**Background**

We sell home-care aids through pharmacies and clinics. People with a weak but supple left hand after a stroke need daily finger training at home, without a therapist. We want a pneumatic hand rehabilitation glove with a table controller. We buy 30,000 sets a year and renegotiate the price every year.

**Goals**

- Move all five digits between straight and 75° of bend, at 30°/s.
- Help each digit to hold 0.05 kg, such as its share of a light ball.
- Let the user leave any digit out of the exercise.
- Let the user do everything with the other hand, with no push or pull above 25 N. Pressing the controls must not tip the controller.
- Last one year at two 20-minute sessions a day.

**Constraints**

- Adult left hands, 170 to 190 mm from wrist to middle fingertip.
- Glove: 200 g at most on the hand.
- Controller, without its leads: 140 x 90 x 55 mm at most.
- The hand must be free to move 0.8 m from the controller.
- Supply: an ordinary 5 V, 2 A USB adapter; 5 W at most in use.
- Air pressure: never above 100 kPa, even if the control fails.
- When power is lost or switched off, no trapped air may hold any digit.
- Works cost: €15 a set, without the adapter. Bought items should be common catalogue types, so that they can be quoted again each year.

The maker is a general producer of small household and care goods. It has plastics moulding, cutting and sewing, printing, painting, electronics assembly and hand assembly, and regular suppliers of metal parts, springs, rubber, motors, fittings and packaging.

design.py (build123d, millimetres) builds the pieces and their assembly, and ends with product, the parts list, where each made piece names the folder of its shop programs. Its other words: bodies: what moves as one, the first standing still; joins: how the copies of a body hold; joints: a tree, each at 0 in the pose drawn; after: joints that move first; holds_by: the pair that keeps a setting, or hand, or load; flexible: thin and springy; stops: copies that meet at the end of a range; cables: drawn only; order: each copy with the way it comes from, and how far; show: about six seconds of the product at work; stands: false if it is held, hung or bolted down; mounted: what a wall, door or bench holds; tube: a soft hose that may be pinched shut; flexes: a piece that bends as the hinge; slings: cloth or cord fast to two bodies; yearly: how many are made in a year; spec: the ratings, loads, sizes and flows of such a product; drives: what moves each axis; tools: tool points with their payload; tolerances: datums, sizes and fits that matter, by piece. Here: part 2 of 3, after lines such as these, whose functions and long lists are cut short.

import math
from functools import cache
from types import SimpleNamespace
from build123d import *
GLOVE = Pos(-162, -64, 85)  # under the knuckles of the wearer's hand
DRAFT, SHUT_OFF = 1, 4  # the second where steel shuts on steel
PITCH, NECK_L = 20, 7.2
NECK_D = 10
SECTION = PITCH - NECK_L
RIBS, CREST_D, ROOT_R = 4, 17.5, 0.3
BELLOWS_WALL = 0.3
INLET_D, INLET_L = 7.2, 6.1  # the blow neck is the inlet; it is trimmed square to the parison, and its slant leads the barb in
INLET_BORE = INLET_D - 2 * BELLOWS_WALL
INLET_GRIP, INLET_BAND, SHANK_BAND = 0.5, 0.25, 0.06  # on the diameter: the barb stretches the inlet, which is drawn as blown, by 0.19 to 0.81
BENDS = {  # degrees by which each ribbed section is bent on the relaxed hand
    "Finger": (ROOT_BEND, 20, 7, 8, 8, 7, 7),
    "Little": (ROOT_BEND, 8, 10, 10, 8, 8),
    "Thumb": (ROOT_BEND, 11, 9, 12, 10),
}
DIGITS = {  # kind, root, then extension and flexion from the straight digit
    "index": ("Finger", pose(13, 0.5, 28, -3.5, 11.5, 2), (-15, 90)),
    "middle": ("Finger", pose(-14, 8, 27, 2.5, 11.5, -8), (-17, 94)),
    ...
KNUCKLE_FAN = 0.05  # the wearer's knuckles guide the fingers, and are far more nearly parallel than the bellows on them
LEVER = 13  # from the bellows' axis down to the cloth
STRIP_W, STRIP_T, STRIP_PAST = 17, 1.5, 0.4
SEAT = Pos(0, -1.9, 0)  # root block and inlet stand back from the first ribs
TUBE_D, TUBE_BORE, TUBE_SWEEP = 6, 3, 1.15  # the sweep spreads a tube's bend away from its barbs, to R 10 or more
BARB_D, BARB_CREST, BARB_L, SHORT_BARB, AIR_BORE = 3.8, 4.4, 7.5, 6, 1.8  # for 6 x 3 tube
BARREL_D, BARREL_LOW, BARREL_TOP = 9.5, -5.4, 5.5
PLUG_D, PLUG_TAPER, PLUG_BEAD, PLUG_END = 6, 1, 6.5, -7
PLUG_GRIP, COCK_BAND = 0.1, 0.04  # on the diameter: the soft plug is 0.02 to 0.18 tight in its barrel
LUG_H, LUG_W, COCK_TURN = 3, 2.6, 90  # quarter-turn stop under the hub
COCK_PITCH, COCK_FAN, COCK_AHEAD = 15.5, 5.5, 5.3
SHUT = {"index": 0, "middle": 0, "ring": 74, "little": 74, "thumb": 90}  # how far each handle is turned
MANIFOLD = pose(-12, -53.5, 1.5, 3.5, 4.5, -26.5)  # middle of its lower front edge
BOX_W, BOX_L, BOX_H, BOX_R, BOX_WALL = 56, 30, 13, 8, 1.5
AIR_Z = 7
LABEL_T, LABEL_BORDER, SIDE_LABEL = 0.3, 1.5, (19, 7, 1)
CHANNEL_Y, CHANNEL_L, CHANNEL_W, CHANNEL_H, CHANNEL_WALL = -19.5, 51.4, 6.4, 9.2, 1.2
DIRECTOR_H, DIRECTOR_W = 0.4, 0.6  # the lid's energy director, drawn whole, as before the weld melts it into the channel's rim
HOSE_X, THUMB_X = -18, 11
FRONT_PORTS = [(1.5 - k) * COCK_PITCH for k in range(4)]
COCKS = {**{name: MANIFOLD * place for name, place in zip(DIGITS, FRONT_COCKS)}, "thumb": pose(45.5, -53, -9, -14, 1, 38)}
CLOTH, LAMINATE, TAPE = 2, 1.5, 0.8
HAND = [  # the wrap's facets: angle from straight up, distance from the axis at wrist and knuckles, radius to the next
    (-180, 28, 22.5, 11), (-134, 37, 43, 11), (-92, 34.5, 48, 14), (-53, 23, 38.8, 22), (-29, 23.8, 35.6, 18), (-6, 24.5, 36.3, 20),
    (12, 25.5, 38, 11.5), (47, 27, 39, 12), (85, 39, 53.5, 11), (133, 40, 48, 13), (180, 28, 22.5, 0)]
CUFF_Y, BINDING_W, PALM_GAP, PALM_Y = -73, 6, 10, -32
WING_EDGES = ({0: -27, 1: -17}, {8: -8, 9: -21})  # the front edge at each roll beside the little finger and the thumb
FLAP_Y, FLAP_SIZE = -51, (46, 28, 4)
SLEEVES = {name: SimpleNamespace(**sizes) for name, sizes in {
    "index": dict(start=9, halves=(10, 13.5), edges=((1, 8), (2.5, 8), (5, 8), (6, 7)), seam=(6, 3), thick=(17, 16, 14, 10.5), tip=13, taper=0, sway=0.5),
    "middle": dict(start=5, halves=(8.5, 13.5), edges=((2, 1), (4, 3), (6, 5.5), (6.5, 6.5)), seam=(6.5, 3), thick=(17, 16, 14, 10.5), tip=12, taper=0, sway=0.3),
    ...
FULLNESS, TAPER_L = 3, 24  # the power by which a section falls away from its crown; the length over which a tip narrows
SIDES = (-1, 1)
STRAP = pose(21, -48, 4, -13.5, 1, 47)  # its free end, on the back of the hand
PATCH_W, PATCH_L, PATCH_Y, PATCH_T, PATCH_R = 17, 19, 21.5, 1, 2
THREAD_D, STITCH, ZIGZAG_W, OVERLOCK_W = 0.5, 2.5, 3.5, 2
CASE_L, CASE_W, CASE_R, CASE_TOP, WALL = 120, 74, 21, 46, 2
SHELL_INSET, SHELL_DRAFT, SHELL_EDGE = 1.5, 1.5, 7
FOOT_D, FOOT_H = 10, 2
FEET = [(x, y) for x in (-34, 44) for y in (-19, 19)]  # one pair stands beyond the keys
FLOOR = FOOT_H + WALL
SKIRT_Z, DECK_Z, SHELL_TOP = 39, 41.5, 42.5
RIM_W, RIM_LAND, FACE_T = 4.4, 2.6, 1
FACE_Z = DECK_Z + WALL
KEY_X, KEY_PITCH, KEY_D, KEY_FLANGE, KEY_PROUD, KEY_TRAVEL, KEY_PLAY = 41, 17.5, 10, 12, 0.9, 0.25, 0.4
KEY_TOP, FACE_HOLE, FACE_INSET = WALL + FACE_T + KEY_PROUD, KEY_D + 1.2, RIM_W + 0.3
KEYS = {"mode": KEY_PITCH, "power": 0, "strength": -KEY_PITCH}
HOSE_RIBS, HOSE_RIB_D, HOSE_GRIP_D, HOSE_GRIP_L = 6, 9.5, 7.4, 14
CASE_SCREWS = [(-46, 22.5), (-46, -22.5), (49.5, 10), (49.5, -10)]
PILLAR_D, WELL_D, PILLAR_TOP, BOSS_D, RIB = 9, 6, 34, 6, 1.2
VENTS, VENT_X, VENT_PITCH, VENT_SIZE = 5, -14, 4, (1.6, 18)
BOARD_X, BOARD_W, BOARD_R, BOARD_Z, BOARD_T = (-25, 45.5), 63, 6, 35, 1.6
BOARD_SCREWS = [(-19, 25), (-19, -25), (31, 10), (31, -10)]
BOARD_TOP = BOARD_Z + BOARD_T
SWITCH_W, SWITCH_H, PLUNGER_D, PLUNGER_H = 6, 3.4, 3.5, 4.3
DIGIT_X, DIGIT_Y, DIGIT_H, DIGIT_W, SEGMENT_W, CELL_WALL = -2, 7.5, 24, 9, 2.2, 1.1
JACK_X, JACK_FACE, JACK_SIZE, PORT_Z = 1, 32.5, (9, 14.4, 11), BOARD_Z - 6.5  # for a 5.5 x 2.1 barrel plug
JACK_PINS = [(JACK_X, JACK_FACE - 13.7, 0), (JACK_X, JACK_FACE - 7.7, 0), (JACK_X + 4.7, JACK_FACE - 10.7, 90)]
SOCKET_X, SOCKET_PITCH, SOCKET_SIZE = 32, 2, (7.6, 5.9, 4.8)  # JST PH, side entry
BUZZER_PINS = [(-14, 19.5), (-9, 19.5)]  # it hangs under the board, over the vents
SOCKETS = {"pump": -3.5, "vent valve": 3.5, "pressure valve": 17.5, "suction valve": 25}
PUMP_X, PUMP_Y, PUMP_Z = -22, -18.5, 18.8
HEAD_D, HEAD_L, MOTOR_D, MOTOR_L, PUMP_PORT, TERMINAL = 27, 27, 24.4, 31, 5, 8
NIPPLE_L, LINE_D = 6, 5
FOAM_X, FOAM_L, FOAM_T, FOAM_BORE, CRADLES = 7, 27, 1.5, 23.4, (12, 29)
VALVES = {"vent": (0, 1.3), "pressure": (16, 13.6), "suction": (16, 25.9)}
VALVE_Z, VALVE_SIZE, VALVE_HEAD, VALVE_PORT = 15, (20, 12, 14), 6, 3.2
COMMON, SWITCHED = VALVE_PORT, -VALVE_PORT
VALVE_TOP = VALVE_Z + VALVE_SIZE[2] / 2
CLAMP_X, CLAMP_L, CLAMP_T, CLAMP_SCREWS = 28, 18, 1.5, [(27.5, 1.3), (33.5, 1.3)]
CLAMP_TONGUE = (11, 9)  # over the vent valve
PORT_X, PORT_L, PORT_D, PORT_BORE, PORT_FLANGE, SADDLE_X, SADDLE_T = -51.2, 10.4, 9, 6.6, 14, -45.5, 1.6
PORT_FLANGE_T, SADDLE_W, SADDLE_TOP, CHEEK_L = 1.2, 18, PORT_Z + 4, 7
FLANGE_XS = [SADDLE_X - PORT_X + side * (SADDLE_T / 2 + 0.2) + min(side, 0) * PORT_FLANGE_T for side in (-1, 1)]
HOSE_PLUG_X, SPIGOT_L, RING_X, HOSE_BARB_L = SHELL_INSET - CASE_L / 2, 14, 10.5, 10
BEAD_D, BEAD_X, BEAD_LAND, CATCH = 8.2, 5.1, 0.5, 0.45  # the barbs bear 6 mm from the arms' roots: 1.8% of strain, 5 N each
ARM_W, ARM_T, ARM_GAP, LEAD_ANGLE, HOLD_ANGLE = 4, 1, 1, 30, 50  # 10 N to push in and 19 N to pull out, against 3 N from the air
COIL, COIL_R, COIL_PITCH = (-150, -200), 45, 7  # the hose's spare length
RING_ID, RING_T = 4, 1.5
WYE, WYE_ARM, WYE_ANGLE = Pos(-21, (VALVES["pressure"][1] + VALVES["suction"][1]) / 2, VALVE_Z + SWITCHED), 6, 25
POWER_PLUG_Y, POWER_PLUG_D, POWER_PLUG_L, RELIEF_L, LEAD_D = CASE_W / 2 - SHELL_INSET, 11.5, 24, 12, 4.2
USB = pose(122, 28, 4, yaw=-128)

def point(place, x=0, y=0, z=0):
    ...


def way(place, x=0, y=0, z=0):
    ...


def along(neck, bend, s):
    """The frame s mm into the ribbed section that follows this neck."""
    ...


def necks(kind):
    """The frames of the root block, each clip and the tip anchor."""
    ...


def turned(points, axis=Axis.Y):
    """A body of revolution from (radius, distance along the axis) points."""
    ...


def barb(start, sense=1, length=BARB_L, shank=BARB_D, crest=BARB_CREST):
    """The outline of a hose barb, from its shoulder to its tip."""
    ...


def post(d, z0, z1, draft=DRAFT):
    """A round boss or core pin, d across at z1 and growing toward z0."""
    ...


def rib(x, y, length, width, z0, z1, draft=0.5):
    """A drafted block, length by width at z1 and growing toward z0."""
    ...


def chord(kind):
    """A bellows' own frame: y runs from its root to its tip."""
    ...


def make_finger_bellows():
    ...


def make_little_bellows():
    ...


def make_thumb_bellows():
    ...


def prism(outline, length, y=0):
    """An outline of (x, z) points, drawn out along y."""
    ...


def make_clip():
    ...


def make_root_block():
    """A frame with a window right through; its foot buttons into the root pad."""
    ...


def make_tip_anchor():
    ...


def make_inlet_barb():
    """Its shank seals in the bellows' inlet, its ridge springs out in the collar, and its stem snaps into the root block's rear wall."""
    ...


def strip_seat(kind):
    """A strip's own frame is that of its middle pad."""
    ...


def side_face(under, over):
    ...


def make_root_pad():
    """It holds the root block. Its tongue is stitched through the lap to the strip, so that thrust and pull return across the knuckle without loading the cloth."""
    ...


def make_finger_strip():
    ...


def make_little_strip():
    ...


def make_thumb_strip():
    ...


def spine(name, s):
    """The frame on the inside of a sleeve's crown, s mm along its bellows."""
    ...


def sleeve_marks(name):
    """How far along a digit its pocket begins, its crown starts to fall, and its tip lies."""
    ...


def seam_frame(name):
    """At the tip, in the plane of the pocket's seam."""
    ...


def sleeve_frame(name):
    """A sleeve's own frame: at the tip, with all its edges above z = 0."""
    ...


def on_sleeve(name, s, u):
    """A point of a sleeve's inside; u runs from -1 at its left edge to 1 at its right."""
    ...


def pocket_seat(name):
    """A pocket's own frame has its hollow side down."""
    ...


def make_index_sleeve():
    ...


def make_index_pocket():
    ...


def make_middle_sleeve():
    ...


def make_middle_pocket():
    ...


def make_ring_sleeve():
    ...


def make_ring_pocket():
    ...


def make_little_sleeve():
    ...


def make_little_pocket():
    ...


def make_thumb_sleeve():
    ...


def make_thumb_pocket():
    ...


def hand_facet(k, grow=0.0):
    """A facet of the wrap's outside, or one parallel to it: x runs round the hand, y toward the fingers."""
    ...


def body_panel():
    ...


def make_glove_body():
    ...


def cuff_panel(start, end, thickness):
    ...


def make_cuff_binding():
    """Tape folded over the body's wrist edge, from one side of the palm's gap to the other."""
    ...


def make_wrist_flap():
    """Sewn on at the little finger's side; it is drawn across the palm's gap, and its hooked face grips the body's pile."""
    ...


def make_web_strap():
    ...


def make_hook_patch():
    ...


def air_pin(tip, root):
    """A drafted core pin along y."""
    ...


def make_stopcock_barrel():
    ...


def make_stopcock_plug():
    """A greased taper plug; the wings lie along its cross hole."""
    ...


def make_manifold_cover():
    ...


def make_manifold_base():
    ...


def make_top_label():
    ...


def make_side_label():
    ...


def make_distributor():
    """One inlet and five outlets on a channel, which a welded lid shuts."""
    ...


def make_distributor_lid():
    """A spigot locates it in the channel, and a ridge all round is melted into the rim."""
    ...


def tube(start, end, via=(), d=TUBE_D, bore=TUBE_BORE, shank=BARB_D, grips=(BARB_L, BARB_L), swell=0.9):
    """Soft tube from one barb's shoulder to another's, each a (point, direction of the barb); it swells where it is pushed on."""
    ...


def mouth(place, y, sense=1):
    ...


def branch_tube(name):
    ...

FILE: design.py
def make_link_tube():
    with BuildPart() as part:
        ends = CHANNEL_Y + CHANNEL_W / 2, COCK_AHEAD - BARREL_D / 2
        add(turned([(r / 2, y) for r, y in ((BARB_D, ends[0]), (TUBE_D + 0.4, ends[0]), (TUBE_D + 0.4, ends[1]), (BARB_D, ends[1]))]))
    return part.part


def rear_port(x, base=Location()):
    return mouth(base * MANIFOLD * Pos(x, 0, AIR_Z), CHANNEL_Y - CHANNEL_W / 2 - 5, -1)


def make_thumb_feed():
    return tube(rear_port(THUMB_X), mouth(COCKS["thumb"], -BARREL_D / 2, -1), [(1, -104, 7), (14, -116, 2), (30, -111, -4), (36.5, -94, -8), (40, -75, -9.5)], grips=(BARB_L, SHORT_BARB))


def make_hose():
    # It is 1 m long
    coil = [(COIL[0] + COIL_R * math.cos(k * math.pi / 4), COIL[1] + COIL_R * math.sin(k * math.pi / 4), TUBE_D / 2 + 0.2 + COIL_PITCH * (24 - k) / 8) for k in range(7, 25)]
    via = [(-195, -170, 77), (-197, -200, 58), (-183, -231, 34), (-152, -245, 22), *coil, (-101, -162, 3.2), (-98, -134, 3.2), (-100, -108, 3.2), (-104, -77, 4.5), (-105, -44, 11), (-100, -16, 22), (-93, -5, 26.5)]
    return tube(rear_port(HOSE_X, GLOVE), (Vector(HOSE_PLUG_X - HOSE_GRIP_L, 0, PORT_Z), Vector(-1, 0, 0)), via, grips=(BARB_L, HOSE_BARB_L), swell=1.2)


# ------------------------------------------------------------------- controller
def case_plan(inset, z):
    with BuildSketch(Plane.XY.offset(z)) as plan:
        RectangleRounded(CASE_L - 2 * inset, CASE_W - 2 * inset, CASE_R - inset)
    return plan.sketch


def shell_body(wall=0.0):
    with BuildPart() as body:
        extrude(case_plan(SHELL_INSET + wall, SHELL_TOP), amount=SHELL_TOP - FOOT_H - wall, dir=(0, 0, -1), taper=SHELL_DRAFT)
        fillet(body.edges().group_by(Axis.Z)[0], SHELL_EDGE - wall)
    return body.part


def wall_pins():
    """The holes for the hose plug and the power plug."""
    air = turned([(0, -80), (BEAD_D / 2 + 0.4, -80), (BEAD_D / 2 + 0.15, HOSE_PLUG_X + 3), (0, HOSE_PLUG_X + 3)], Axis.X)
    power = turned([(0, 55), (4.2, 55), (4, JACK_FACE), (0, JACK_FACE)]).moved(Pos(JACK_X, 0, PORT_Z))
    return [air.moved(Pos(0, 0, PORT_Z)), power]


def floor_openings():
    """Screw wells and the vents through which the pump breathes."""
    wells = [post(WELL_D, 0, PILLAR_TOP - WALL, 0.6).fuse(post(3.5, PILLAR_TOP - WALL - 1, PILLAR_TOP, 0)).moved(Pos(x, y, 0)) for x, y in CASE_SCREWS]
    return wells + [rib(VENT_X + k * VENT_PITCH, 12, *VENT_SIZE, 0, FLOOR, 1) for k in range(VENTS)]


def roller(d, x0, x1, y, z):
    return turned([(0, x0), (d / 2, x0), (d / 2, x1), (0, x1)], Axis.X).moved(Pos(0, y, z))


def saddle():
    """It takes the air port's square waist; two cheeks brace it against the plug's push and pull."""
    grow = (SADDLE_TOP - FLOOR) * math.tan(math.radians(DRAFT / 2))
    with BuildPart() as part:
        with BuildSketch(Plane.XY.offset(FLOOR)) as plan:
            with Locations((SADDLE_X + SADDLE_T / 2 + grow, 0)):
                Rectangle(CHEEK_L + SADDLE_T, SADDLE_W + 2 * grow, align=(Align.MAX, Align.CENTER))
            with Locations((SADDLE_X - SADDLE_T / 2 - grow, 0)):
                Rectangle(CHEEK_L, SADDLE_W - 2 * (RIB + grow), align=(Align.MAX, Align.CENTER), mode=Mode.SUBTRACT)
            fillet(plan.vertices().group_by(Axis.X)[1], WALL / 2)
            fillet([*plan.vertices().group_by(Axis.X)[0], *plan.vertices().group_by(Axis.X)[-1]], 0.6)
        extrude(amount=SADDLE_TOP - FLOOR, taper=DRAFT / 2)
        add(rib(SADDLE_X, 0, 3 * CHEEK_L, SADDLE_W + 2 * WALL, FLOOR - 1, FLOOR))
        fillet(part.faces().filter_by(Plane.XY).sort_by(Axis.Z)[1].inner_wires()[0].edges(), WALL / 2)
        add(rib(SADDLE_X, 0, 4, PORT_D + 0.1, SADDLE_TOP + 1, PORT_Z - PORT_D / 2 - 0.05), mode=Mode.SUBTRACT)
    return part.part


def make_shell():
    (length, width, height), low, half = VALVE_SIZE, FLOOR - 1, CASE_W / 2
    bed, pump_end = VALVE_Z - height / 2, PUMP_X + HEAD_L + MOTOR_L
    with BuildPart(mode=Mode.PRIVATE) as inside:
        # the pump's cradle and end stops
        add([rib(x, (-half - 5) / 2, RIB, half - 5, low, PUMP_Z - 6) for x in CRADLES])
        add(roller(MOTOR_D + 2 * FOAM_T - 0.3, FOAM_X, FOAM_X + FOAM_L, PUMP_Y, PUMP_Z), mode=Mode.SUBTRACT)
        add([rib(x, PUMP_Y, RIB, 12, low, 10) for x in (PUMP_X - 1.2, pump_end + 1.2)])
        # a bed and two end stops for each valve, and fences along the row
        for x, y in VALVES.values():
            add([rib(x + dx, y, RIB, width - 2, low, bed + rise) for dx, rise in ((-0.8, 1.1), (3, 0), (length - 3, 0), (length + 0.85, 4))])
        for name, dx, side in (("vent", 6, -1), ("vent", 4, 1), ("pressure", 15, -1)):
            add(rib(VALVES[name][0] + dx, VALVES[name][1] + side * (width / 2 + 0.8), 8, RIB, low, bed + 1))
        add(saddle())
        with Locations(*CASE_SCREWS):
            add(post(PILLAR_D, FOOT_H, PILLAR_TOP, 0.6))
        with Locations(*CLAMP_SCREWS):
            add(post(4.4, low, VALVE_TOP, 0.6))
            add(post(1.65, VALVE_TOP, VALVE_TOP - 8, 0.6), mode=Mode.SUBTRACT)
        add(shell_body(0.3), mode=Mode.INTERSECT)
    with BuildPart() as part:
        add(shell_body())
        add(shell_body(WALL), mode=Mode.SUBTRACT)
        add(inside.part)
        add(floor_openings() + wall_pins(), mode=Mode.SUBTRACT)
    return part.part


def segments():
    """The cells of the two seven-segment digits, a to g: x, y, and the sizes along x and y. They are read from the keys' end."""
    h, w, long, short = DIGIT_H / 2, DIGIT_W / 2, DIGIT_H / 2 - 3, DIGIT_W - SEGMENT_W - 2 * CELL_WALL
    cells = [(-h, 0), (-h / 2, w), (h / 2, w), (h, 0), (h / 2, -w), (-h / 2, -w), (0, 0)]
    return [(DIGIT_X + x, side * DIGIT_Y + y, *((long, SEGMENT_W) if y else (SEGMENT_W, short))) for side in (-1, 1) for x, y in cells]


def deck_openings():
    cells = [rib(*cell, FACE_Z + 0.5, BOARD_TOP + 0.3) for cell in segments()]
    return cells + [post(KEY_D + 0.5, FACE_Z + 0.5, DECK_Z + KEY_PLAY).moved(Pos(KEY_X, y, 0)) for y in KEYS.values()]


def make_rim():
    """The silver rim with the deck under the face, the display's light cells and all upper bosses."""
    with BuildPart() as part:
        extrude(case_plan(0, SKIRT_Z), amount=CASE_TOP - SKIRT_Z, taper=DRAFT)
        fillet(part.edges().group_by(Axis.Z)[-1], 1)
        loft([case_plan(RIM_W, FACE_Z), case_plan(RIM_W - 0.05, FACE_Z + FACE_T), case_plan(RIM_LAND, CASE_TOP)], ruled=True, mode=Mode.SUBTRACT)
        extrude(case_plan(SHELL_INSET - 0.3, SKIRT_Z), amount=SHELL_TOP - SKIRT_Z, taper=DRAFT, mode=Mode.SUBTRACT)
        extrude(case_plan(SHELL_INSET + WALL + 0.25, SHELL_TOP), amount=SHELL_TOP - DECK_Z, dir=(0, 0, -1), taper=DRAFT)
        for side in (1, -1):
            frame = SEGMENT_W + 2 * CELL_WALL
            add(rib(DIGIT_X, side * DIGIT_Y, DIGIT_H + frame, DIGIT_W + frame, DECK_Z, BOARD_TOP + 0.3))
            add([rib(DIGIT_X + x, side * DIGIT_Y, DIGIT_H / 2 - frame, DIGIT_W - frame, BOARD_TOP, DECK_Z) for x in (-DIGIT_H / 4, DIGIT_H / 4)], mode=Mode.SUBTRACT)
        for spots, d, end, pilot in ((CASE_SCREWS, BOSS_D, PILLAR_TOP, 2.2), (BOARD_SCREWS, 4.8, BOARD_TOP, 1.7)):
            with Locations(*spots):
                add(post(d, DECK_Z, end))
                add(post(pilot, end, DECK_Z + 0.7, 0.6), mode=Mode.SUBTRACT)
        add(rib(SADDLE_X, 0, SADDLE_T, 7, DECK_Z, PORT_Z + PORT_D / 2 + 0.05))  # holds the air port down
        with Locations(*((KEY_X, y, 0) for y in KEYS.values())):  # play over each key's flange, so that no switch is held down
            add(post(KEY_FLANGE + 0.8, DECK_Z, DECK_Z + KEY_PLAY), mode=Mode.SUBTRACT)
        add(deck_openings(), mode=Mode.SUBTRACT)
    return part.part


def make_face_plate():
    with BuildPart() as part:
        extrude(case_plan(FACE_INSET, 0), amount=FACE_T)
        with Locations(*((KEY_X, y, FACE_T) for y in KEYS.values())):
            Hole(FACE_HOLE / 2)
    return part.part


def make_key():
    """Its flange lies under the deck; its stem stands on the switch."""
    r, top, stem = KEY_D / 2, KEY_TOP, BOARD_TOP + PLUNGER_H - DECK_Z
    outline = [(0, top), (r - 0.1, top), (r, 0), (KEY_FLANGE / 2, 0), (KEY_FLANGE / 2, -1), (r - 1.1, -1), (r - 1.2, top - 1.4), (1.1, top - 1.4), (1, stem), (0, stem)]
    with BuildPart() as part:
        add(turned(outline, Axis.Z))
        fillet(part.edges().group_by(Axis.Z)[-1], 0.6)
    return part.part


def socket_pins():
    return [(SOCKET_X, y + side * SOCKET_PITCH / 2) for y in SOCKETS.values() for side in (1, -1)]


def make_board():
    with BuildPart() as part:
        with BuildSketch():
            with Locations((sum(BOARD_X) / 2, 0)):
                RectangleRounded(BOARD_X[1] - BOARD_X[0], BOARD_W, BOARD_R)
            with Locations(*BOARD_SCREWS):
                Circle(1.35, mode=Mode.SUBTRACT)
            with Locations(*socket_pins()):
                Circle(0.375, mode=Mode.SUBTRACT)
            with Locations(*BUZZER_PINS):
                Circle(0.5, mode=Mode.SUBTRACT)
            with Locations(*(Location((x, y), angle) for x, y, angle in JACK_PINS)):
                SlotOverall(3, 1, mode=Mode.SUBTRACT)
        extrude(amount=BOARD_T)
    return part.part


def clamp_line(lift=0.0):
    """The clamp's underside: over the pump's sleeve, then flat across the valves."""
    radius, flat = MOTOR_D / 2 + FOAM_T - 0.15 + lift, VALVE_TOP + lift
    arc = [(0, PUMP_Y + radius * math.cos(a), PUMP_Z + radius * math.sin(a)) for a in (math.acos(-7 / radius), math.pi / 2, math.asin((flat - PUMP_Z) / radius))]
    return [Edge.make_three_point_arc(*arc), Edge.make_line(arc[-1], (0, VALVES["suction"][1] + 4, flat))]


def make_clamp():
    side, (reach, width) = side_face(clamp_line(), clamp_line(CLAMP_T)), CLAMP_TONGUE
    with BuildPart() as part:
        extrude(side, amount=CLAMP_L / 2, both=True)
        with Locations((-(CLAMP_L + reach) / 2, VALVES["vent"][1] + 1, VALVE_TOP + CLAMP_T / 2)):
            Box(reach, width, CLAMP_T)
        add([rib(x, 17, RIB, 24, VALVE_TOP + 1, VALVE_TOP + CLAMP_T + 2.5) for x in (-5, 5)])
        with Locations(*((x - CLAMP_X, y, VALVE_TOP) for x, y in CLAMP_SCREWS)):
            Hole(1.3)
    return part.part


def make_foam_sleeve():
    with BuildPart() as part:
        with BuildSketch(Plane.YZ):
            Circle(MOTOR_D / 2 + FOAM_T)
            Circle(FOAM_BORE / 2, mode=Mode.SUBTRACT)
        extrude(amount=FOAM_L)
    return part.part


def run_of(rise, angle):
    return rise / math.tan(math.radians(angle))


def port_pins():
    deep, shank = PORT_L - 2.5, BEAD_D / 2 - CATCH
    socket = [(0, -20), (shank, -20), (shank, 0), (PORT_BORE / 2, 1.2), (PORT_BORE / 2 - 0.08, deep), (AIR_BORE / 2 - 0.05, deep + 1.3), (0, deep + 1.3)]
    return [turned(socket, Axis.X), air_pin(deep + 1.3, 35).moved(Rot(0, 0, -90))]


def latch_arm():
    """Fast at the front flange only. Its barb has a flat slope to let the bead in and a steep one to hold it; the socket's pin hollows its crest."""
    inner, bead, crest = PORT_D / 2 + ARM_GAP, BEAD_D / 2, BEAD_D / 2 - CATCH - 0.15
    hold = lambda z: HOSE_PLUG_X + BEAD_X - PORT_X - 0.05 + run_of(z - bead, HOLD_ANGLE)
    land = hold(crest) - 0.1
    tip, root = land - run_of(bead + 0.2 - crest, LEAD_ANGLE), FLANGE_XS[0] + 0.5
    return prism([(root, inner), (hold(inner), inner), (hold(crest), crest), (land, crest), (tip, bead + 0.2), (tip, inner + ARM_T), (root, inner + ARM_T)], ARM_W)


def make_air_port():
    """The socket for the hose plug; its two flanges straddle the shell's saddle, and its square waist keeps it from turning."""
    r = PORT_D / 2
    with BuildPart() as part:
        add(turned([(0, 0), (r, 0), (r, PORT_L - 1.5), (r - 2, PORT_L), *barb(PORT_L), (0, PORT_L + BARB_L)], Axis.X))
        add([roller(PORT_FLANGE, x, x + PORT_FLANGE_T, 0, 0) for x in FLANGE_XS])
        with Locations((SADDLE_X - PORT_X, 0, 0)):
            Box(SADDLE_T + 1, PORT_D, PORT_D)
        with Locations(Rot(0, 0, 0), Rot(180, 0, 0)):
            add(latch_arm())
        add(port_pins(), mode=Mode.SUBTRACT)
    return part.part


def hose_plug_pins():
    ends, r = (SPIGOT_L, -HOSE_GRIP_L - HOSE_BARB_L), AIR_BORE / 2
    meet = sum(ends) / 2
    return [turned([(0, meet), (r, meet), (r + 0.2, end), (r + 0.2, end + past), (0, end + past)], Axis.X) for end, past in zip(ends, (15, -15))]


def make_hose_plug():
    r, groove, half, step = PORT_BORE / 2 - 0.15, RING_ID / 2 + 0.05, 0.7 * RING_T, HOSE_GRIP_L / (HOSE_RIBS - 0.5)
    outline = [(0, SPIGOT_L), (r - 0.5, SPIGOT_L), (r, SPIGOT_L - 0.8), (r, RING_X + half), (groove, RING_X + half), (groove, RING_X - half), (r, RING_X - half)]
    bead, front = BEAD_D / 2, BEAD_X + BEAD_LAND
    outline += [(r, front + run_of(bead - r, LEAD_ANGLE)), (bead, front), (bead, BEAD_X), (r, BEAD_X - run_of(bead - r, HOLD_ANGLE)), (r, 0)]
    for k in range(HOSE_RIBS):
        outline += [(HOSE_RIB_D / 2, -k * step), (HOSE_RIB_D / 2, -(k + 0.5) * step)]
        outline += [(HOSE_GRIP_D / 2, -(k + 0.5) * step), (HOSE_GRIP_D / 2, -(k + 1) * step)] * (k < HOSE_RIBS - 1)
    with BuildPart() as part:
        add(turned([*outline, *barb(-HOSE_GRIP_L, -1, HOSE_BARB_L, 4, 4.6), (0, -HOSE_GRIP_L - HOSE_BARB_L)], Axis.X))
        add(hose_plug_pins(), mode=Mode.SUBTRACT)
    return part.part


# ----------------------------------------------------------------- bought parts
def nipple(place, length=NIPPLE_L, sunk=1.0):
    """A plain nipple along -x, and its bore."""
    return roller(BARB_D, -length, sunk, 0, 0).moved(place), roller(2.2, -length, sunk + 1.5, 0, 0).moved(place)


def make_pump():
    end = HEAD_L + MOTOR_L
    ports = [nipple(Pos(0, y, -PUMP_PORT)) for y in (PUMP_PORT, -PUMP_PORT)]
    with BuildPart() as part:
        head = [(HEAD_D / 2 - 1, 0), (HEAD_D / 2, 1), *((HEAD_D / 2 - sunk, x + dx) for x in (6, 11) for sunk, dx in ((0, 0), (0.4, 0.3), (0, 0.6))), (HEAD_D / 2, HEAD_L)]
        add(turned([(0, 0), *head, (MOTOR_D / 2, HEAD_L), (MOTOR_D / 2, end - 0.8), (MOTOR_D / 2 - 0.8, end), (3.2, end), (3.2, end + 1.8), (0, end + 1.8)], Axis.X))
        with Locations(*((end + 1, y, 0) for y in (TERMINAL, -TERMINAL))):
            Box(4, 0.5, 2)
        add([outside for outside, _ in ports])
        add([bore for _, bore in ports], mode=Mode.SUBTRACT)
    return part.part


def make_valve():
    """Coil and frame, the head with its common and its switched nipple, and the vent at the tail; it is drawn with current, the way between the nipples open."""
    length, width, height = VALVE_SIZE
    ports = [nipple(Pos(-VALVE_HEAD, 0, z)) for z in (COMMON, SWITCHED)]
    with BuildPart() as part:
        with Locations((length / 2, 0, 0)):
            Box(length, width, height)
            Box(length - 2.4, width, height - 2.4, mode=Mode.SUBTRACT)
        add([roller(width - 1, 1, length - 1, 0, 0), roller(3, length - 1, length + 3, 0, 0)])
        with BuildSketch(Plane.YZ):
            RectangleRounded(width - 1, height - 2.4, 2.5)
        extrude(amount=-VALVE_HEAD)
        with Locations(*((length + 0.5, y, 4.5) for y in (3, -3))):
            Box(3, 1.2, 0.5)
        add([outside for outside, _ in ports])
        add([bore for _, bore in ports] + [roller(1.4, length - 3, length + 3, 0, 0)], mode=Mode.SUBTRACT)
        with Locations((2.2 - VALVE_HEAD, 0, 0)):
            Box(2, 2, 2 * VALVE_PORT, mode=Mode.SUBTRACT)
    return part.part


def wye_arms():
    return [Rot(0, 0, angle) * Pos(-reach, 0, 0) for angle, reach in ((0, 2), (180 - WYE_ANGLE, WYE_ARM), (180 + WYE_ANGLE, WYE_ARM))]


def make_wye():
    arms = [nipple(arm, sunk=arm.position.length) for arm in wye_arms()]
    with BuildPart() as part:
        add(Solid.make_sphere(2))
        add([outside for outside, _ in arms])
        add([roller(2.2, -NIPPLE_L, arm.position.length + 0.3, 0, 0).moved(arm) for arm in wye_arms()], mode=Mode.SUBTRACT)
    return part.part


def line(start, end, via=(), grips=(NIPPLE_L, NIPPLE_L)):
    """Silicone tube inside the case, between two nipples that point along their -x."""
    return tube(*((place.position, way(place, x=-1)) for place in (start, end)), via, LINE_D, grips=grips, swell=0.5)


def pump_port(side):
    return Pos(PUMP_X, PUMP_Y + side * PUMP_PORT, PUMP_Z - PUMP_PORT)


def valve_port(name, height):
    return Pos(*VALVES[name], VALVE_Z) * Pos(-VALVE_HEAD, 0, height)


def make_outlet_line():
    return line(pump_port(1), valve_port("pressure", COMMON), [(-35.5, -10.5, 16.5), (-39, -1, 19.5), (-35.5, 9, 20), (-25, 13.3, 19.3), (-11, 13.6, 18.4)])


def make_inlet_line():
    return line(pump_port(-1), valve_port("suction", COMMON), [(-37, -20, 12.6), (-41.3, -10, 11.8), (-41.6, 1, 12.4), (-41, 12, 14.4), (-35.5, 22, 16.8), (-24, 25.7, 18), (-10, 25.9, 18.2)])


def make_pressure_line():
    return line(WYE * wye_arms()[1], valve_port("pressure", SWITCHED))


def make_suction_line():
    return line(WYE * wye_arms()[2], valve_port("suction", SWITCHED))


def make_vent_line():
    return line(valve_port("vent", SWITCHED), WYE * wye_arms()[0], [(-22, -0.5, 9.5), (-32, 0.5, 7.5), (-38, 8, 7.6), (-36.8, 16, 10)])


def make_port_line():
    return line(Pos(PORT_X + PORT_L, 0, PORT_Z) * Rot(0, 0, 180), valve_port("vent", COMMON), grips=(BARB_L, NIPPLE_L))


def make_power_socket():
    """It hangs under the board; its origin is on the board's underside."""
    with BuildPart() as part:
        with Locations((JACK_X, JACK_FACE, 0)):
            Box(*JACK_SIZE, align=(Align.CENTER, Align.MAX, Align.MAX))
        with Locations((JACK_X, JACK_FACE, PORT_Z - BOARD_Z)):
            add(turned([(1, -10), (2.75, -10), (2.75, -3), (3.15, -3), (3.15, 0), (0, 0), (0, -1.5), (1, -2)]), mode=Mode.SUBTRACT)
        with Locations(*(Pos(x, y, 0.5) * Rot(0, 0, angle) for x, y, angle in JACK_PINS)):
            Box(2.2, 0.5, 5)
    return part.part


def make_power_plug():
    r, end = POWER_PLUG_D / 2, POWER_PLUG_L + RELIEF_L
    relief = [(3.7 - 0.08 * s - sunk, POWER_PLUG_L + s + dy) for s in (2.5, 5.5, 8.5) for sunk, dy in ((0, 0), (0.5, 0.2), (0.5, 0.8), (0, 1))]
    with BuildPart() as part:
        with BuildSketch():
            with BuildLine():
                Polyline((r, POWER_PLUG_L - 6), (r, 0.6), (r - 0.6, 0), (2.75, 0), (2.75, -12), (1.05, -12), (1.05, -3), (0, -3), (0, end), (2.6, end), *relief[::-1], (3.7, POWER_PLUG_L))
                TangentArc((r, POWER_PLUG_L - 6), (3.7, POWER_PLUG_L), tangent=(0, 1))
            make_face()
        revolve(axis=Axis.Y)
    return part.part


def make_usb_plug():
    # USB-A, at the lead's far end
    with BuildPart() as part:
        with BuildSketch(Plane.XZ):
            RectangleRounded(15, 8, 2)
        extrude(amount=-22)
        add(turned([(0, -8), (2.6, -8), (3.4, 1), (0, 1)]))
        with Locations((0, 28, 0)):
            Box(12, 12, 4.5)
        with Locations((0, 30, 1)):
            Box(11.4, 8, 1.9, mode=Mode.SUBTRACT)
    return part.part


def make_lead_socket():
    length, width, height = SOCKET_SIZE
    with BuildPart() as part:
        with Locations((-1.35, 0, 0)):
            Box(length, width, height, align=(Align.MIN, Align.CENTER, Align.MAX))
        with Locations((1, 0, -height / 2)):
            Box(length, width - 1.2, height - 1.2, align=(Align.MIN, Align.CENTER, Align.CENTER), mode=Mode.SUBTRACT)
        with Locations((2, 0, -height)):
            Box(length, 1.4, 2, align=(Align.MIN, Align.CENTER, Align.CENTER), mode=Mode.SUBTRACT)
        with Locations(*((0, side * SOCKET_PITCH / 2, 1.2) for side in (1, -1))):
            Box(0.5, 0.5, 3.4)
    return part.part


def make_lead_plug():
    length, width, height = SOCKET_SIZE
    with BuildPart() as part:
        with Locations((1, 0, -height / 2)):
            Box(length - 1.5, width - 1.15, height - 1.2, align=(Align.MIN, Align.CENTER, Align.CENTER))
        with Locations((length - 1.35, 0, -height / 2)):
            Box(1.6, width, height - 0.4, align=(Align.MIN, Align.CENTER, Align.CENTER))
        with Locations((2.5, 0, 0.5 - height)):
            Box(length - 3.8, 1.2, 0.8, align=(Align.MIN, Align.CENTER, Align.CENTER))
    return part.part


def make_switch():
    with BuildPart() as part:
        Box(SWITCH_W, SWITCH_W, SWITCH_H, align=(Align.CENTER, Align.CENTER, Align.MIN))
        with Locations(*((x, y, 0.15) for x in (-2.25, 2.25) for y in (-3.6, 3.6))):
            Box(0.7, 1.8, 0.3)
        with Locations((0, 0, SWITCH_H)):
            Hole(PLUNGER_D / 2 + 0.05, depth=2 + KEY_TRAVEL)
    return part.part


def make_plunger():
    with BuildPart() as part:
        add(post(PLUNGER_D, SWITCH_H - 2, PLUNGER_H, 0))
    return part.part


def tapping_screw(d, length, head_d, head_h):
    with BuildPart() as part:
        add(turned([(0, -length), (0.1 * d, -length), (d / 2, 0.8 * d - length), (d / 2, 0), (head_d / 2, 0), (head_d / 2, 0.55 * head_h), (head_d / 3, head_h), (0, head_h)], Axis.Z))
        with Locations((0, 0, head_h), Pos(0, 0, head_h) * Rot(0, 0, 90)):
            Box(d, d / 4, head_h, mode=Mode.SUBTRACT)
    return part.part


def make_case_screw():
    return tapping_screw(2.9, 9.5, 5.5, 2.4)


def make_small_screw():
    return tapping_screw(2.2, 6.5, 4.2, 1.8)


def make_foot():
    with BuildPart() as part:
        add(turned([(0, 0), (FOOT_D / 2, 0), (0.42 * FOOT_D, -FOOT_H), (0, -FOOT_H)], Axis.Z))
    return part.part


def make_o_ring():
    with BuildPart() as part:
        Torus((RING_ID + RING_T) / 2, RING_T / 2)
    return part.part


if __name__ == "__main__":
    roots = {name: GLOVE * root for name, (_, root, _) in DIGITS.items()}
    fingers = [roots[name] for name in ("index", "middle", "ring")]
    frames = {name: [roots[name] * f for f in necks(kind)] for name, (kind, _, _) in DIGITS.items()}
    manifold, flipped = GLOVE * MANIFOLD, Rot(180, 0, 0)
    clip, block, root_pad, anchor, inlet = make_clip(), make_root_block(), make_root_pad(), make_tip_anchor(), make_inlet_barb()
    finger_bellows, finger_strip = make_finger_bellows(), make_finger_strip()
    barrel, plug, link, valve = make_stopcock_barrel(), make_stopcock_plug(), make_link_tube(), make_valve()
    key, switch, plunger, socket, lead_plug = make_key(), make_switch(), make_plunger(), make_lead_socket(), make_lead_plug()
    case_screw, small_screw, foot = make_case_screw(), make_small_screw(), make_foot()
    assembly = Compound(children=[
        GLOVE * make_glove_body(),  # Glove body-1
        GLOVE * make_cuff_binding(),  # Cuff binding-1
        GLOVE * hand_facet(0) * Pos(0, FLAP_Y, 0) * make_wrist_flap(),  # Wrist flap-1
        GLOVE * make_web_strap(),  # Web strap-1
        GLOVE * STRAP * Pos(0, PATCH_Y, -CLOTH - PATCH_T) * make_hook_patch(),  # Hook patch-1
        roots["index"] * sleeve_frame("index") * make_index_sleeve(),  # Index sleeve-1
        roots["index"] * pocket_seat("index") * make_index_pocket(),  # Index pocket-1
        roots["middle"] * sleeve_frame("middle") * make_middle_sleeve(),  # Middle sleeve-1
        roots["middle"] * pocket_seat("middle") * make_middle_pocket(),  # Middle pocket-1
        roots["ring"] * sleeve_frame("ring") * make_ring_sleeve(),  # Ring sleeve-1
        roots["ring"] * pocket_seat("ring") * make_ring_pocket(),  # Ring pocket-1
        roots["little"] * sleeve_frame("little") * make_little_sleeve(),  # Little sleeve-1
        roots["little"] * pocket_seat("little") * make_little_pocket(),  # Little pocket-1
        roots["thumb"] * sleeve_frame("thumb") * make_thumb_sleeve(),  # Thumb sleeve-1
        roots["thumb"] * pocket_seat("thumb") * make_thumb_pocket(),  # Thumb pocket-1
        *[root * strip_seat("Finger") * finger_strip for root in fingers],  # Finger strip
        roots["little"] * strip_seat("Little") * make_little_strip(),  # Little strip-1
        roots["thumb"] * strip_seat("Thumb") * make_thumb_strip(),  # Thumb strip-1
        *[root * chord("Finger") * finger_bellows for root in fingers],  # Finger bellows
        roots["little"] * chord("Little") * make_little_bellows(),  # Little bellows-1
        roots["thumb"] * chord("Thumb") * make_thumb_bellows(),  # Thumb bellows-1
        *[f * clip for row in frames.values() for f in row[1:-1]],  # Clip
        *[row[0] * root_pad for row in frames.values()],  # Root pad
        *[row[0] * SEAT * block for row in frames.values()],  # Root block
        *[row[-1] * anchor for row in frames.values()],  # Tip anchor
        *[row[0] * SEAT * inlet for row in frames.values()],  # Inlet barb
        *[GLOVE * place * barrel for place in COCKS.values()],  # Stopcock barrel
        *[GLOVE * place * Rot(0, 0, -SHUT[name]) * plug for name, place in COCKS.items()],  # Stopcock plug
        GLOVE * branch_tube("index"),  # Index tube-1
        GLOVE * branch_tube("middle"),  # Middle tube-1
        GLOVE * branch_tube("ring"),  # Ring tube-1
        GLOVE * branch_tube("little"),  # Little tube-1
        GLOVE * branch_tube("thumb"),  # Thumb tube-1
        GLOVE * make_thumb_feed(),  # Thumb feed-1
        *[manifold * Pos(x, 0, AIR_Z) * link for x in FRONT_PORTS],  # Link tube
        manifold * make_manifold_base(),  # Manifold base-1
        manifold * make_manifold_cover(),  # Manifold cover-1
        manifold * make_distributor(),  # Distributor-1
        manifold * Pos(0, CHANNEL_Y, BOX_WALL + CHANNEL_H - CHANNEL_WALL + DIRECTOR_H) * make_distributor_lid(),  # Distributor lid-1
        manifold * Pos(0, 0, BOX_H - LABEL_T) * make_top_label(),  # Top label-1
        manifold * Pos(BOX_W / 2 - 0.06, -12, 7.2) * Rot(0, 89.4, 0) * Rot(0, 0, 90) * make_side_label(),  # Side label-1
        Location() * make_hose(),  # Hose-1
        Pos(HOSE_PLUG_X, 0, PORT_Z) * make_hose_plug(),  # Hose plug-1
        Pos(HOSE_PLUG_X + RING_X, 0, PORT_Z) * Rot(0, 90, 0) * make_o_ring(),  # O-ring-1
        Location() * make_shell(),  # Shell-1
        Location() * make_rim(),  # Rim-1
        Pos(0, 0, FACE_Z) * make_face_plate(),  # Face plate-1
        *[Pos(KEY_X, y, DECK_Z) * key for y in KEYS.values()],  # Key
        Pos(0, 0, BOARD_Z) * make_board(),  # Board-1
        *[Pos(KEY_X, y, BOARD_TOP) * switch for y in KEYS.values()],  # Switch

        *[Pos(KEY_X, y, BOARD_TOP) * plunger for y in KEYS.values()],  # Switch plunger
        Pos(0, 0, BOARD_Z) * make_power_socket(),  # Power socket-1
        *[Pos(SOCKET_X, y, BOARD_Z) * socket for y in SOCKETS.values()],  # Lead socket
        *[Pos(SOCKET_X, y, BOARD_Z) * lead_plug for y in SOCKETS.values()],  # Lead plug
        Pos(PUMP_X, PUMP_Y, PUMP_Z) * make_pump(),  # Pump-1
        Pos(FOAM_X, PUMP_Y, PUMP_Z) * make_foam_sleeve(),  # Foam sleeve-1
        Pos(*VALVES["vent"], VALVE_Z) * valve,  # Vent valve-1
        Pos(*VALVES["pressure"], VALVE_Z) * valve,  # Pressure valve-1
        Pos(*VALVES["suction"], VALVE_Z) * valve,  # Suction valve-1
        Pos(CLAMP_X, 0, 0) * make_clamp(),  # Clamp-1
        Pos(PORT_X, 0, PORT_Z) * make_air_port(),  # Air port-1
        WYE * make_wye(),  # Wye-1
        Location() * make_outlet_line(),  # Outlet line-1
        Location() * make_inlet_line(),  # Inlet line-1
        Location() * make_pressure_line(),  # Pressure line-1
        Location() * make_suction_line(),  # Suction line-1
        Location() * make_vent_line(),  # Vent line-1
        Location() * make_port_line(),  # Port line-1
        *[Pos(x, y, VALVE_TOP + CLAMP_T) * small_screw for x, y in CLAMP_SCREWS],  # Clamp screw
        *[Pos(x, y, BOARD_Z) * flipped * small_screw for x, y in BOARD_SCREWS],  # Board screw
        *[Pos(x, y, PILLAR_TOP - WALL) * flipped * case_screw for x, y in CASE_SCREWS],  # Case screw
        *[Pos(x, y, FOOT_H) * foot for x, y in FEET],  # Foot
        Pos(JACK_X, POWER_PLUG_Y, PORT_Z) * make_power_plug(),  # Power plug-1
        USB * make_usb_plug(),  # USB plug-1
    ])


# ---------------------------------------------------------------------- product
def made(name, material, finish, **more):
    return {name: {"folder": name.lower().replace(" ", "_"), "material": material, "finish": finish, **more}}


def bought(name, what, material, finish, **more):
    return {name: {"bought": what, "material": material, "finish": finish, **more}}


def sealing(name, at, band):
    """A round face that seals by its fit, held to plus or minus the band."""
    return {name: {"features": [{"at": at, "size": [-band, band]}]}}


def copies(piece, count):
    return [f"{piece}-{k + 1}" for k in range(count)]


def digit(k, name):
    """The copies and frames of one digit."""
    kind, root, ends = DIGITS[name]
    first = sum(len(BENDS[other]) - 1 for other, _, _ in list(DIGITS.values())[:k])
    parts = {part: f"{kind} {part}-{k + 1 if kind == 'Finger' else 1}" for part in ("strip", "bellows")} | {part: f"{name.title()} {part}-1" for part in SLEEVE_PARTS}
    parts |= {part: f"{piece}-{k + 1}" for part, piece in (("pad", "Root pad"), ("block", "Root block"), ("anchor", "Tip anchor"), ("inlet", "Inlet barb"), ("barrel", "Stopcock barrel"), ("plug", "Stopcock plug"))}
    knuckle = along(Location(), BENDS[kind][0], SECTION / 2)
    chord = point(necks(kind)[-1], z=-LEVER) - point(knuckle, z=-LEVER)
    relaxed = round(math.degrees(math.atan2(-chord.Z, chord.Y) - math.asin(way(root, y=1).Z)))
    own, middle = way(root, x=-1), way(DIGITS["middle"][1], x=-1)
    axis = own if name == "thumb" else (middle + KNUCKLE_FAN * (own - middle)).normalized()
    return SimpleNamespace(
        **parts, name=name, axis=axis, knuckle=point(GLOVE * root * knuckle, z=STRIP_T / 2 - LEVER), range=[end - relaxed for end in ends], kind=kind, root=GLOVE * root, cock=GLOVE * COCKS[name], necks=[GLOVE * root * f for f in necks(kind)],
        clips=[f"Clip-{first + i}" for i in range(1, len(BENDS[kind]))], tube=f"{name.title()} tube-1", feed=f"Link tube-{k + 1}" if k < 4 else "Thumb feed-1")


def put(what, heading, travel):
    return {"put": [what] if isinstance(what, str) else what, "from": heading, "travel": travel}


def threaded(*tubes):
    return [{"put": [name], "in_place": "threaded"} for name in tubes]


def wires(socket, terminals, loop):
    """A red and a black wire from a lead plug to a part's terminals, with a loop that lets the top be tilted open."""
    x, y, z = SOCKET_X + SOCKET_SIZE[0] + 0.25, SOCKETS[socket], BOARD_Z - SOCKET_SIZE[2] / 2
    return [{"d": 1.2, "finish": finish, "through": [
        ["base", [x, y + side * SOCKET_PITCH / 2, z], [1, 0, 0]], *(["base", Vector(spot) + side * Vector(apart), heading] for spot, heading, apart in loop), ["base", end, [-1, 0, 0]]]}
        for side, end, finish in zip((1, -1), terminals, ("red plastic", "black plastic"))]


def valve_wires(name, reach, y):
    x, row = VALVES[name]
    terminals = [[x + VALVE_SIZE[0] + 2, row + side, VALVE_Z + 4.5] for side in (3, -3)]
    return wires(f"{name} valve", terminals, [(spot, heading, (0, 0.8, 0)) for spot, heading in (((reach, y, 25), DOWN), ((reach, y, 11), DOWN), ((reach - 4.2, y, 6.8), [-1, 0, 0]), ((reach - 8.4, y, 11), UP))])


def vent_wires():
    """They pass on both sides of the clamp's bosses."""
    x, y = VALVES["vent"]
    terminals = [[x + VALVE_SIZE[0] + 2, y + side, VALVE_Z + 4.5] for side in (3, -3)]
    return wires("vent valve", terminals, [((52, 2.5, 26), DOWN, (0, 0.8, 0)), ((52, 2.5, 17), DOWN, (0, 0.8, 0)), ((47, y, 12.5), [-1, 0, 0], (0, 1.5, 0)), ((34, y, 16), [-1, 0, 0.3], (0, 3.7, 0)), ((28, y, 18.5), [-1, 0, 0.3], (0, 3.7, 0))])


def stitch(a, b, body="base", finish="#16209c fabric"):
    return {"d": THREAD_D, "finish": finish, "through": [[body, end, (b - a).normalized()] for end in (a, b)]}


def patch_seam():
    """The box of stitches that holds the hook patch under the strap."""
    box = Wire.make_rect(PATCH_W - 2, PATCH_L - 2).moved(GLOVE * STRAP * Pos(0, PATCH_Y, THREAD_D / 2))
    return [stitch(side @ ((k + 0.15) / n), side @ ((k + 0.85) / n)) for side in box.edges() for n in [round(side.length / STITCH)] for k in range(n)]


def needle_holes(panel, place, corners, pitch, insets):
    """Points on a panel's outside along a run of its outline, each set in from the edge by the next of the insets."""
    run = Wire.make_polygon([(x, y, 0) for x, y, _ in panel.outline[corners]], close=False)
    count = round(run.length / pitch)
    flat = [run @ u + Vector(0, 0, 1).cross(run % u) * insets[k % len(insets)] for k in range(count) for u in [(k + 0.5) / count]]
    return [point(place, *panel.lay(spot, (panel.thickness + THREAD_D) / 2)) for spot in flat]


def knuckle_seam():
    """The zigzag along the body's front edge, where the sleeves are butted to it."""
    first = len(HAND) + 4 + len(WING_EDGES[1])
    spots = needle_holes(body_panel(), GLOVE, slice(first, -1 - len(WING_EDGES[0])), STITCH / 2, (0.3, ZIGZAG_W))
    return [stitch(a, b) for a, b in zip(spots, spots[1:]) if all(point(d.root.inverse(), *a).X ** 2 > (STRIP_W / 2 + 1) ** 2 for d in HANDS if (a - d.knuckle).length < PITCH + 5)]


def cuff_seam():
    spots = needle_holes(cuff_panel(-TAPE, BINDING_W, CLOTH + 2 * TAPE), GLOVE, slice(len(HAND) + 1, None), STITCH, (1.2,))
    return [stitch(a, b, finish=BLACK_CLOTH) for a, b in zip(spots[::2], spots[1::2])]


def overlock(d):
    """The stitches that bind a sleeve's edge, round the tip from one side to the other, and hold the pocket to it."""
    (left, right), (_, last, tip) = SLEEVES[d.name].halves, sleeve_marks(d.name)
    side = [(s, 1) for s in range(PITCH + 10, last, 5)]
    side += [(last + (tip - last) * math.sin(a), math.cos(a) ** (2 / FULLNESS)) for a in (math.radians(k) for k in range(0, 90, 10))]
    edge = Wire.make_polygon([on_sleeve(d.name, s, sense * u) for sense in SIDES for s, u in side[::-sense]], close=False)
    count, stitches = round(edge.length / STITCH), []
    for u in ((k + 0.5) / count for k in range(count)):
        spot, ahead = edge @ u, edge % u
        up = Vector(1, 0, 0).cross(ahead * -math.copysign(1, spot.X)).normalized() if spot.Y < spine(d.name, last).position.Y else way(seam_frame(d.name), z=1)
        out = up.cross(ahead).normalized()
        spot += out * LAMINATE
        spot = Vector(min(max(spot.X, -left), right), spot.Y, spot.Z) + out * THREAD_D / 2
        stitches.append(stitch(point(d.root, *spot), point(d.root, *(spot + up * OVERLOCK_W + ahead * STITCH / 2)), d.name, "#2848f0 fabric"))
    return stitches


SLEEVE_PARTS = ("sleeve", "pocket")
HANDS = [digit(k, name) for k, name in enumerate(DIGITS)]
OPEN_HAND = {d.name: d.range[0] + 2 for d in HANDS}
UP, DOWN = [0, 0, 1], [0, 0, -1]
BLACK, BLUE_CLOTH, BLACK_CLOTH = "black plastic", "#1636dc fabric", "black fabric"
SOFT_TUBE = dict(material="silicone", finish="black rubber", flexible=True, tube=TUBE_D)
LINES = {"Outlet line": ("Pump-1", "Pressure valve-1"), "Inlet line": ("Pump-1", "Suction valve-1"), "Pressure line": ("Wye-1", "Pressure valve-1"), "Suction line": ("Wye-1", "Suction valve-1"),
         "Vent line": ("Wye-1", "Vent valve-1"), "Port line": ("Vent valve-1", "Air port-1")}
VALVE_COPIES = [f"{name.title()} valve-1" for name in VALVES]
PRESSURE_BAR, SUCTION_BAR = 0.8, 0.5  # at which the pump stalls
THRUST_AREA = math.pi / 4 * ((CREST_D + NECK_D) / 2 - BELLOWS_WALL) ** 2  # 142 mm2
TORQUE_A_BAR = THRUST_AREA * (LEVER - STRIP_T / 2) / 10000  # N m, about the middle of the strip

product = {
    "name": "Pneumatic hand rehabilitation glove",
    "yearly": 30000,
    "pieces": {
        **made("Glove body", "fabric", BLACK_CLOTH), **made("Wrist flap", "fabric", BLACK_CLOTH), **made("Web strap", "fabric", BLUE_CLOTH), **made("Hook patch", "fabric", BLACK_CLOTH),
        **bought("Cuff binding", "elastic fold-over tape 16 x 0.8, cut to length", "fabric", "#26262a fabric"),
        **{name: piece for each in DIGITS for part in SLEEVE_PARTS for name, piece in made(f"{each.title()} {part}", "fabric", BLUE_CLOTH).items()},
        **{name: piece for kind in BENDS for name, piece in (made(f"{kind} strip", "TPU", "#1f6ae6 rubber") | made(f"{kind} bellows", "LDPE", "#1c1c1e plastic", flexible=True)).items()},
        **made("Clip", "acetal (POM)", BLACK), **made("Root pad", "TPU", "black rubber"), **made("Root block", "ABS", BLACK), **made("Tip anchor", "ABS", BLACK), **made("Inlet barb", "acetal (POM)", BLACK),
        **made("Stopcock barrel", "PP", BLACK), **made("Stopcock plug", "HDPE", "white plastic"),
        **made("Manifold base", "ABS", BLACK), **made("Manifold cover", "ABS", BLACK), **made("Distributor", "ABS", BLACK), **made("Distributor lid", "ABS", BLACK),
        **made("Top label", "PET", "#1a1a1c plastic"), **made("Side label", "PET", "#1a1a1c plastic"), **made("Hose plug", "acetal (POM)", BLACK),
        # The face plate is smoked, and the lit digits show through it
        **made("Shell", "ABS", BLACK), **made("Rim", "ABS", "#e2e3e6 paint"), **made("Face plate", "acrylic", "#23282e plastic"), **made("Key", "ABS", "#2c3138 plastic"),
        **made("Board", "FR4", "green"), **made("Clamp", "ABS", "white plastic"), **made("Foam sleeve", "foam", "dark grey foam"), **made("Air port", "acetal (POM)", "white plastic"),
        **{name: {"bought": "silicone air tube 6 x 3, cut to length", **SOFT_TUBE} for name in ("Hose", "Thumb feed", "Link tube", *(f"{d.title()} tube" for d in DIGITS))},
        **{name: {"bought": "silicone air tube 5 x 3, cut to length", "material": "silicone", "finish": "#e8e6dc rubber", "flexible": True, "tube": LINE_D} for name in LINES},
        **bought("Pump", "diaphragm air pump 370, 5 V 2.3 W, 2.5 L/min, +80 / -50 kPa", "steel", "zinc steel", grams=62),
        **{f"{name.title()} valve": {"bought": "3/2 solenoid air valve 5 V 1.1 W, normally vented", "material": "steel", "finish": "zinc steel", "grams": 15} for name in VALVES},
        **bought("Wye", "Y tube connector for 3 mm bore", "PP", "white plastic"),
        **bought("Switch", "tactile switch 6 x 6 x 4.3, 3.5 N", "PA6", BLACK, grams=0.25),
        **bought("Switch plunger", "tactile switch 6 x 6 x 4.3, 3.5 N", "PA6", BLACK, grams=0.05),
        **bought("Power socket", "DC barrel socket 5.5 x 2.1 for boards, 2.5 A", "PBT-GF30", BLACK, grams=1.5),
        **bought("Lead socket", "JST S2B-PH-K socket, 2 A", "PA6", "white plastic", grams=0.2),
        **bought("Lead plug", "JST PHR-2 plug, 2 A", "PA6", "white plastic", grams=0.1),
        **bought("Power plug", "moulded DC plug 5.5 x 2.1 of a 5 V 2 A USB lead", "PVC", "white plastic", grams=5),
        **bought("USB plug", "moulded USB-A plug of a 5 V 2 A lead", "PVC", "white plastic", grams=5),
        "O-ring": {"bought": f"ORING {RING_ID}x{RING_T}", "material": "rubber NBR"},
        "Case screw": {"bought": "TAPPING 2.9x9.5"}, "Board screw": {"bought": "TAPPING 2.2x6.5"}, "Clamp screw": {"bought": "TAPPING 2.2x6.5"},
        "Foot": {"bought": "FOOT 10x2"},
    },
    "tolerances": {
        **sealing("Stopcock barrel", [-PLUG_D / 2, 0, 0], COCK_BAND), **sealing("Stopcock plug", [(PLUG_D + PLUG_GRIP) / 2, 0, 0], COCK_BAND),
        **sealing("Inlet barb", [(INLET_BORE + INLET_GRIP) / 2, -INLET_L / 2, 0], SHANK_BAND),
        **{name: held for kind in BENDS for name, held in sealing(f"{kind} bellows", point(chord(kind).inverse() * SEAT, INLET_BORE / 2, -INLET_L / 2), INLET_BAND).items()},
    },
    "bodies": {
        "base": ["Shell-1", "Glove body-1"],
        **{d.name: [d.bellows, d.sleeve, d.pocket, d.strip, d.anchor, *d.clips] for d in HANDS},
        **{f"{d.name} handle": [d.plug] for d in HANDS},
        **{f"{name} key": [f"Key-{k}", f"Switch plunger-{k}"] for k, name in enumerate(KEYS, 1)},
    },
    "joins": [
        # Flap and strap are sewn at one end only; their other ends hold by hook tape
        *([name, "Glove body-1", "sew"] for name in ("Cuff binding-1", "Wrist flap-1", "Web strap-1", "Manifold base-1")), ["Hook patch-1", "Web strap-1", "sew"],
        *(join for d in HANDS for join in (
            [d.pocket, d.sleeve, "sew"], [d.sleeve, "Glove body-1", "sew"], [d.strip, d.sleeve, "sew"], [d.pad, "Glove body-1", "sew"], [d.pad, d.strip, "sew"],
            *([seat, d.strip, "snap"] for seat in (*d.clips, d.anchor)), *([d.bellows, seat, "snap"] for seat in (d.block, *d.clips, d.anchor)),
            [d.anchor, d.strip, "glue"], [d.block, d.pad, "snap"], [d.block, d.pad, "glue"], [d.plug, d.barrel, "snap"], [d.inlet, d.bellows, "press"], [d.inlet, d.block, "snap"],
            [d.tube, d.inlet, "press"], [d.tube, d.barrel, "press"], [d.feed, d.barrel, "press"], [d.feed, "Distributor-1", "press"])),
        ["Distributor lid-1", "Distributor-1", "weld"],  # ultrasonic
        ["Manifold cover-1", "Manifold base-1", "snap"], ["Top label-1", "Manifold cover-1", "glue"], ["Side label-1", "Manifold cover-1", "glue"],
        ["Hose-1", "Distributor-1", "press"], ["Hose-1", "Hose plug-1", "press"], ["Hose plug-1", "Air port-1", "snap"], ["O-ring-1", "Hose plug-1", "press"], ["O-ring-1", "Air port-1", "press"],
        *([f"{name}-1", end, "press"] for name, ends in LINES.items() for end in ends), ["Foam sleeve-1", "Pump-1", "press"],
        *([part, "Board-1", "solder"] for part in ("Power socket-1", *copies("Lead socket", len(SOCKETS)), *copies("Switch", 3))),
        # These plugs hold by their latch ribs and contact springs, and come out by hand
        *([lead, socket, "press"] for lead, socket in zip(copies("Lead plug", len(SOCKETS)), copies("Lead socket", len(SOCKETS)))), ["Power plug-1", "Power socket-1", "press"],
        ["Face plate-1", "Rim-1", "glue"], *([foot, "Shell-1", "glue"] for foot in copies("Foot", 4)),  # adhesive tape
    ],
    "joints": [
        # A digit bends in all its ribbed sections; its whole bend is taken at the knuckle
        # A finger that bends alone brushes its neighbour's soft sleeve, which gives way on the hand
        *({"name": d.name, "type": "hinge", "on": "base", "moves": d.name, "at": d.knuckle, "axis": d.axis, "range": d.range, "flexes": d.bellows} for d in HANDS),
        # Neighbouring handles can't both lie right across, so they shut side by side; a cock is shut from 40 degrees on
        *({"name": f"{d.name} cock", "type": "hinge", "on": "base", "moves": f"{d.name} handle", "at": point(d.cock), "axis": way(d.cock, z=-1),
           "range": [-SHUT[d.name], COCK_TURN - SHUT[d.name]], "holds_by": [d.plug, d.barrel],
           "after": {f"{other} cock": -SHUT[other] for other in ("ring", "little") if other != d.name and d.name in ("middle", "ring", "little")}} for d in HANDS),
        # A key stands on its switch, whose dome brings it back; its play under the deck is left out of the range
        *({"name": f"{name} key", "type": "slide", "on": "base", "moves": f"{name} key", "at": [KEY_X, y, DECK_Z], "axis": DOWN, "range": [0, KEY_TRAVEL],
           "holds_by": [f"Switch plunger-{k}", f"Switch-{k}"]} for k, (name, y) in enumerate(KEYS.items(), 1)),
    ],
    "stops": [
        *({"joint": f"{d.name} cock", "at": end - SHUT[d.name], "between": [d.plug, d.barrel]} for d in HANDS for end in (0, COCK_TURN)),
        *({"joint": f"{name} key", "at": KEY_TRAVEL, "between": [f"Switch plunger-{k}", f"Switch-{k}"]} for k, name in enumerate(KEYS, 1)),
    ],
    "slings": [[part, "base", d.name] for d in HANDS for part in (d.sleeve, d.pad)],
    # Rated is what suction gives to open a digit (7 N of thrust), peak what pressure gives to close it (11 N).
    # The ribs are a spring of 0.11 N/mm in a finger, at rest as drawn: they take 2 N to straighten it and 3 N to make a fist.
    "drives": [{"joint": d.name, "by": [d.inlet, d.bellows], "rated": round(SUCTION_BAR * TORQUE_A_BAR, 2), "peak": round(PRESSURE_BAR * TORQUE_A_BAR, 2), "speed": 30} for d in HANDS],
    "tools": [{"on": d.anchor, "at": point(d.necks[-1], z=-LEVER), "payload_kg": 0.05} for d in HANDS],
    # Supply: 5 V, 2 A from a USB adapter, by the white lead to socket J1 and the 1.5 A resettable fuse F1. Q7 cuts off a wrong adapter above 5.7 V, D19 blows F1 on a reversed one.
    # Rail +5V: U1 with display, buzzer and the keys for mode and strength, and the stop latch U2. The power key, debounced by the Schmitt buffer U3, toggles U2, whose switch Q9 makes or cuts the drive rail without U1.
    # Drive rail, 5 V: pump, 0.45 A running; U1 ramps it up from half voltage, at 0.65 A at most instead of 1.3 A, before any valve is on: MOSFET Q1, socket J2. Valves, 0.22 A each: vent Q2, J3; pressure Q3, J4; suction Q4, J5.
    # U1 reads the pump's current, which rises with the pressure, at a shunt, and ends the stroke at the chosen strength; the pump's stall is the last limit.
    # Air: the pump's outlet and inlet go to the common ways of the pressure and suction valves, the glove to the common way of the vent valve; the wye joins the three switched ways.
    # Vent and pressure valve on: the pump blows into the glove. Vent and suction valve on: it draws from it. Vent valve alone: the hand is held.
    # Without power, or after the power key, the vent valve opens its common way, and so the hose, to the room, so that neither pressure nor suction stays.
    "cables": [
        {"d": LEAD_D, "finish": "white plastic", "through": [
            ["base", [JACK_X, POWER_PLUG_Y + POWER_PLUG_L + RELIEF_L, PORT_Z], [0, 1, 0]], ["base", [19, 91, 23], [1, 0.2, -0.3]], ["base", [62, 81, 13], [0.75, -0.65, -0.15]],
            ["base", [90, 62, 5], [0.8, -0.6, -0.1]], ["base", point(USB, y=-8), way(USB, y=1)]]},
        *wires("pump", [[PUMP_X + HEAD_L + MOTOR_L + 3, PUMP_Y + y, PUMP_Z] for y in (TERMINAL, -TERMINAL)], [
            ((51, -3.5, 25), DOWN, (0, 0.8, 0)), ((51, -3.5, 12), DOWN, (0, 0.8, 0)), ((46.5, -3.5, 7), [-1, 0, 0], (0, 0.8, 0)), ((41.5, -9, 7), [0, -1, 0], (-0.8, 0, 0)), ((43.5, -20, 12), UP, (0, 0.8, 0))]),
        *vent_wires(), *valve_wires("pressure", 52, 19), *valve_wires("suction", 50.5, 24.5),
        *patch_seam(), *knuckle_seam(), *cuff_seam(), *(thread for d in HANDS for thread in overlock(d)),  # sewing thread
    ],
    # Tubes that are "threaded" are bent into place and pushed onto their barbs
    # The hose plug is on the hose already when the user pushes it into the port; the leads are plugged in with the top tilted open
    "order": [
        {"group": "pump", "steps": [{"put": ["Pump-1"]}, put("Foam sleeve-1", [1, 0, 0], 35)]},
        {"put": ["Shell-1"]}, put("@pump", UP, 45), *(put(valve, UP, 40) for valve in VALVE_COPIES), put("Air port-1", UP, 25),
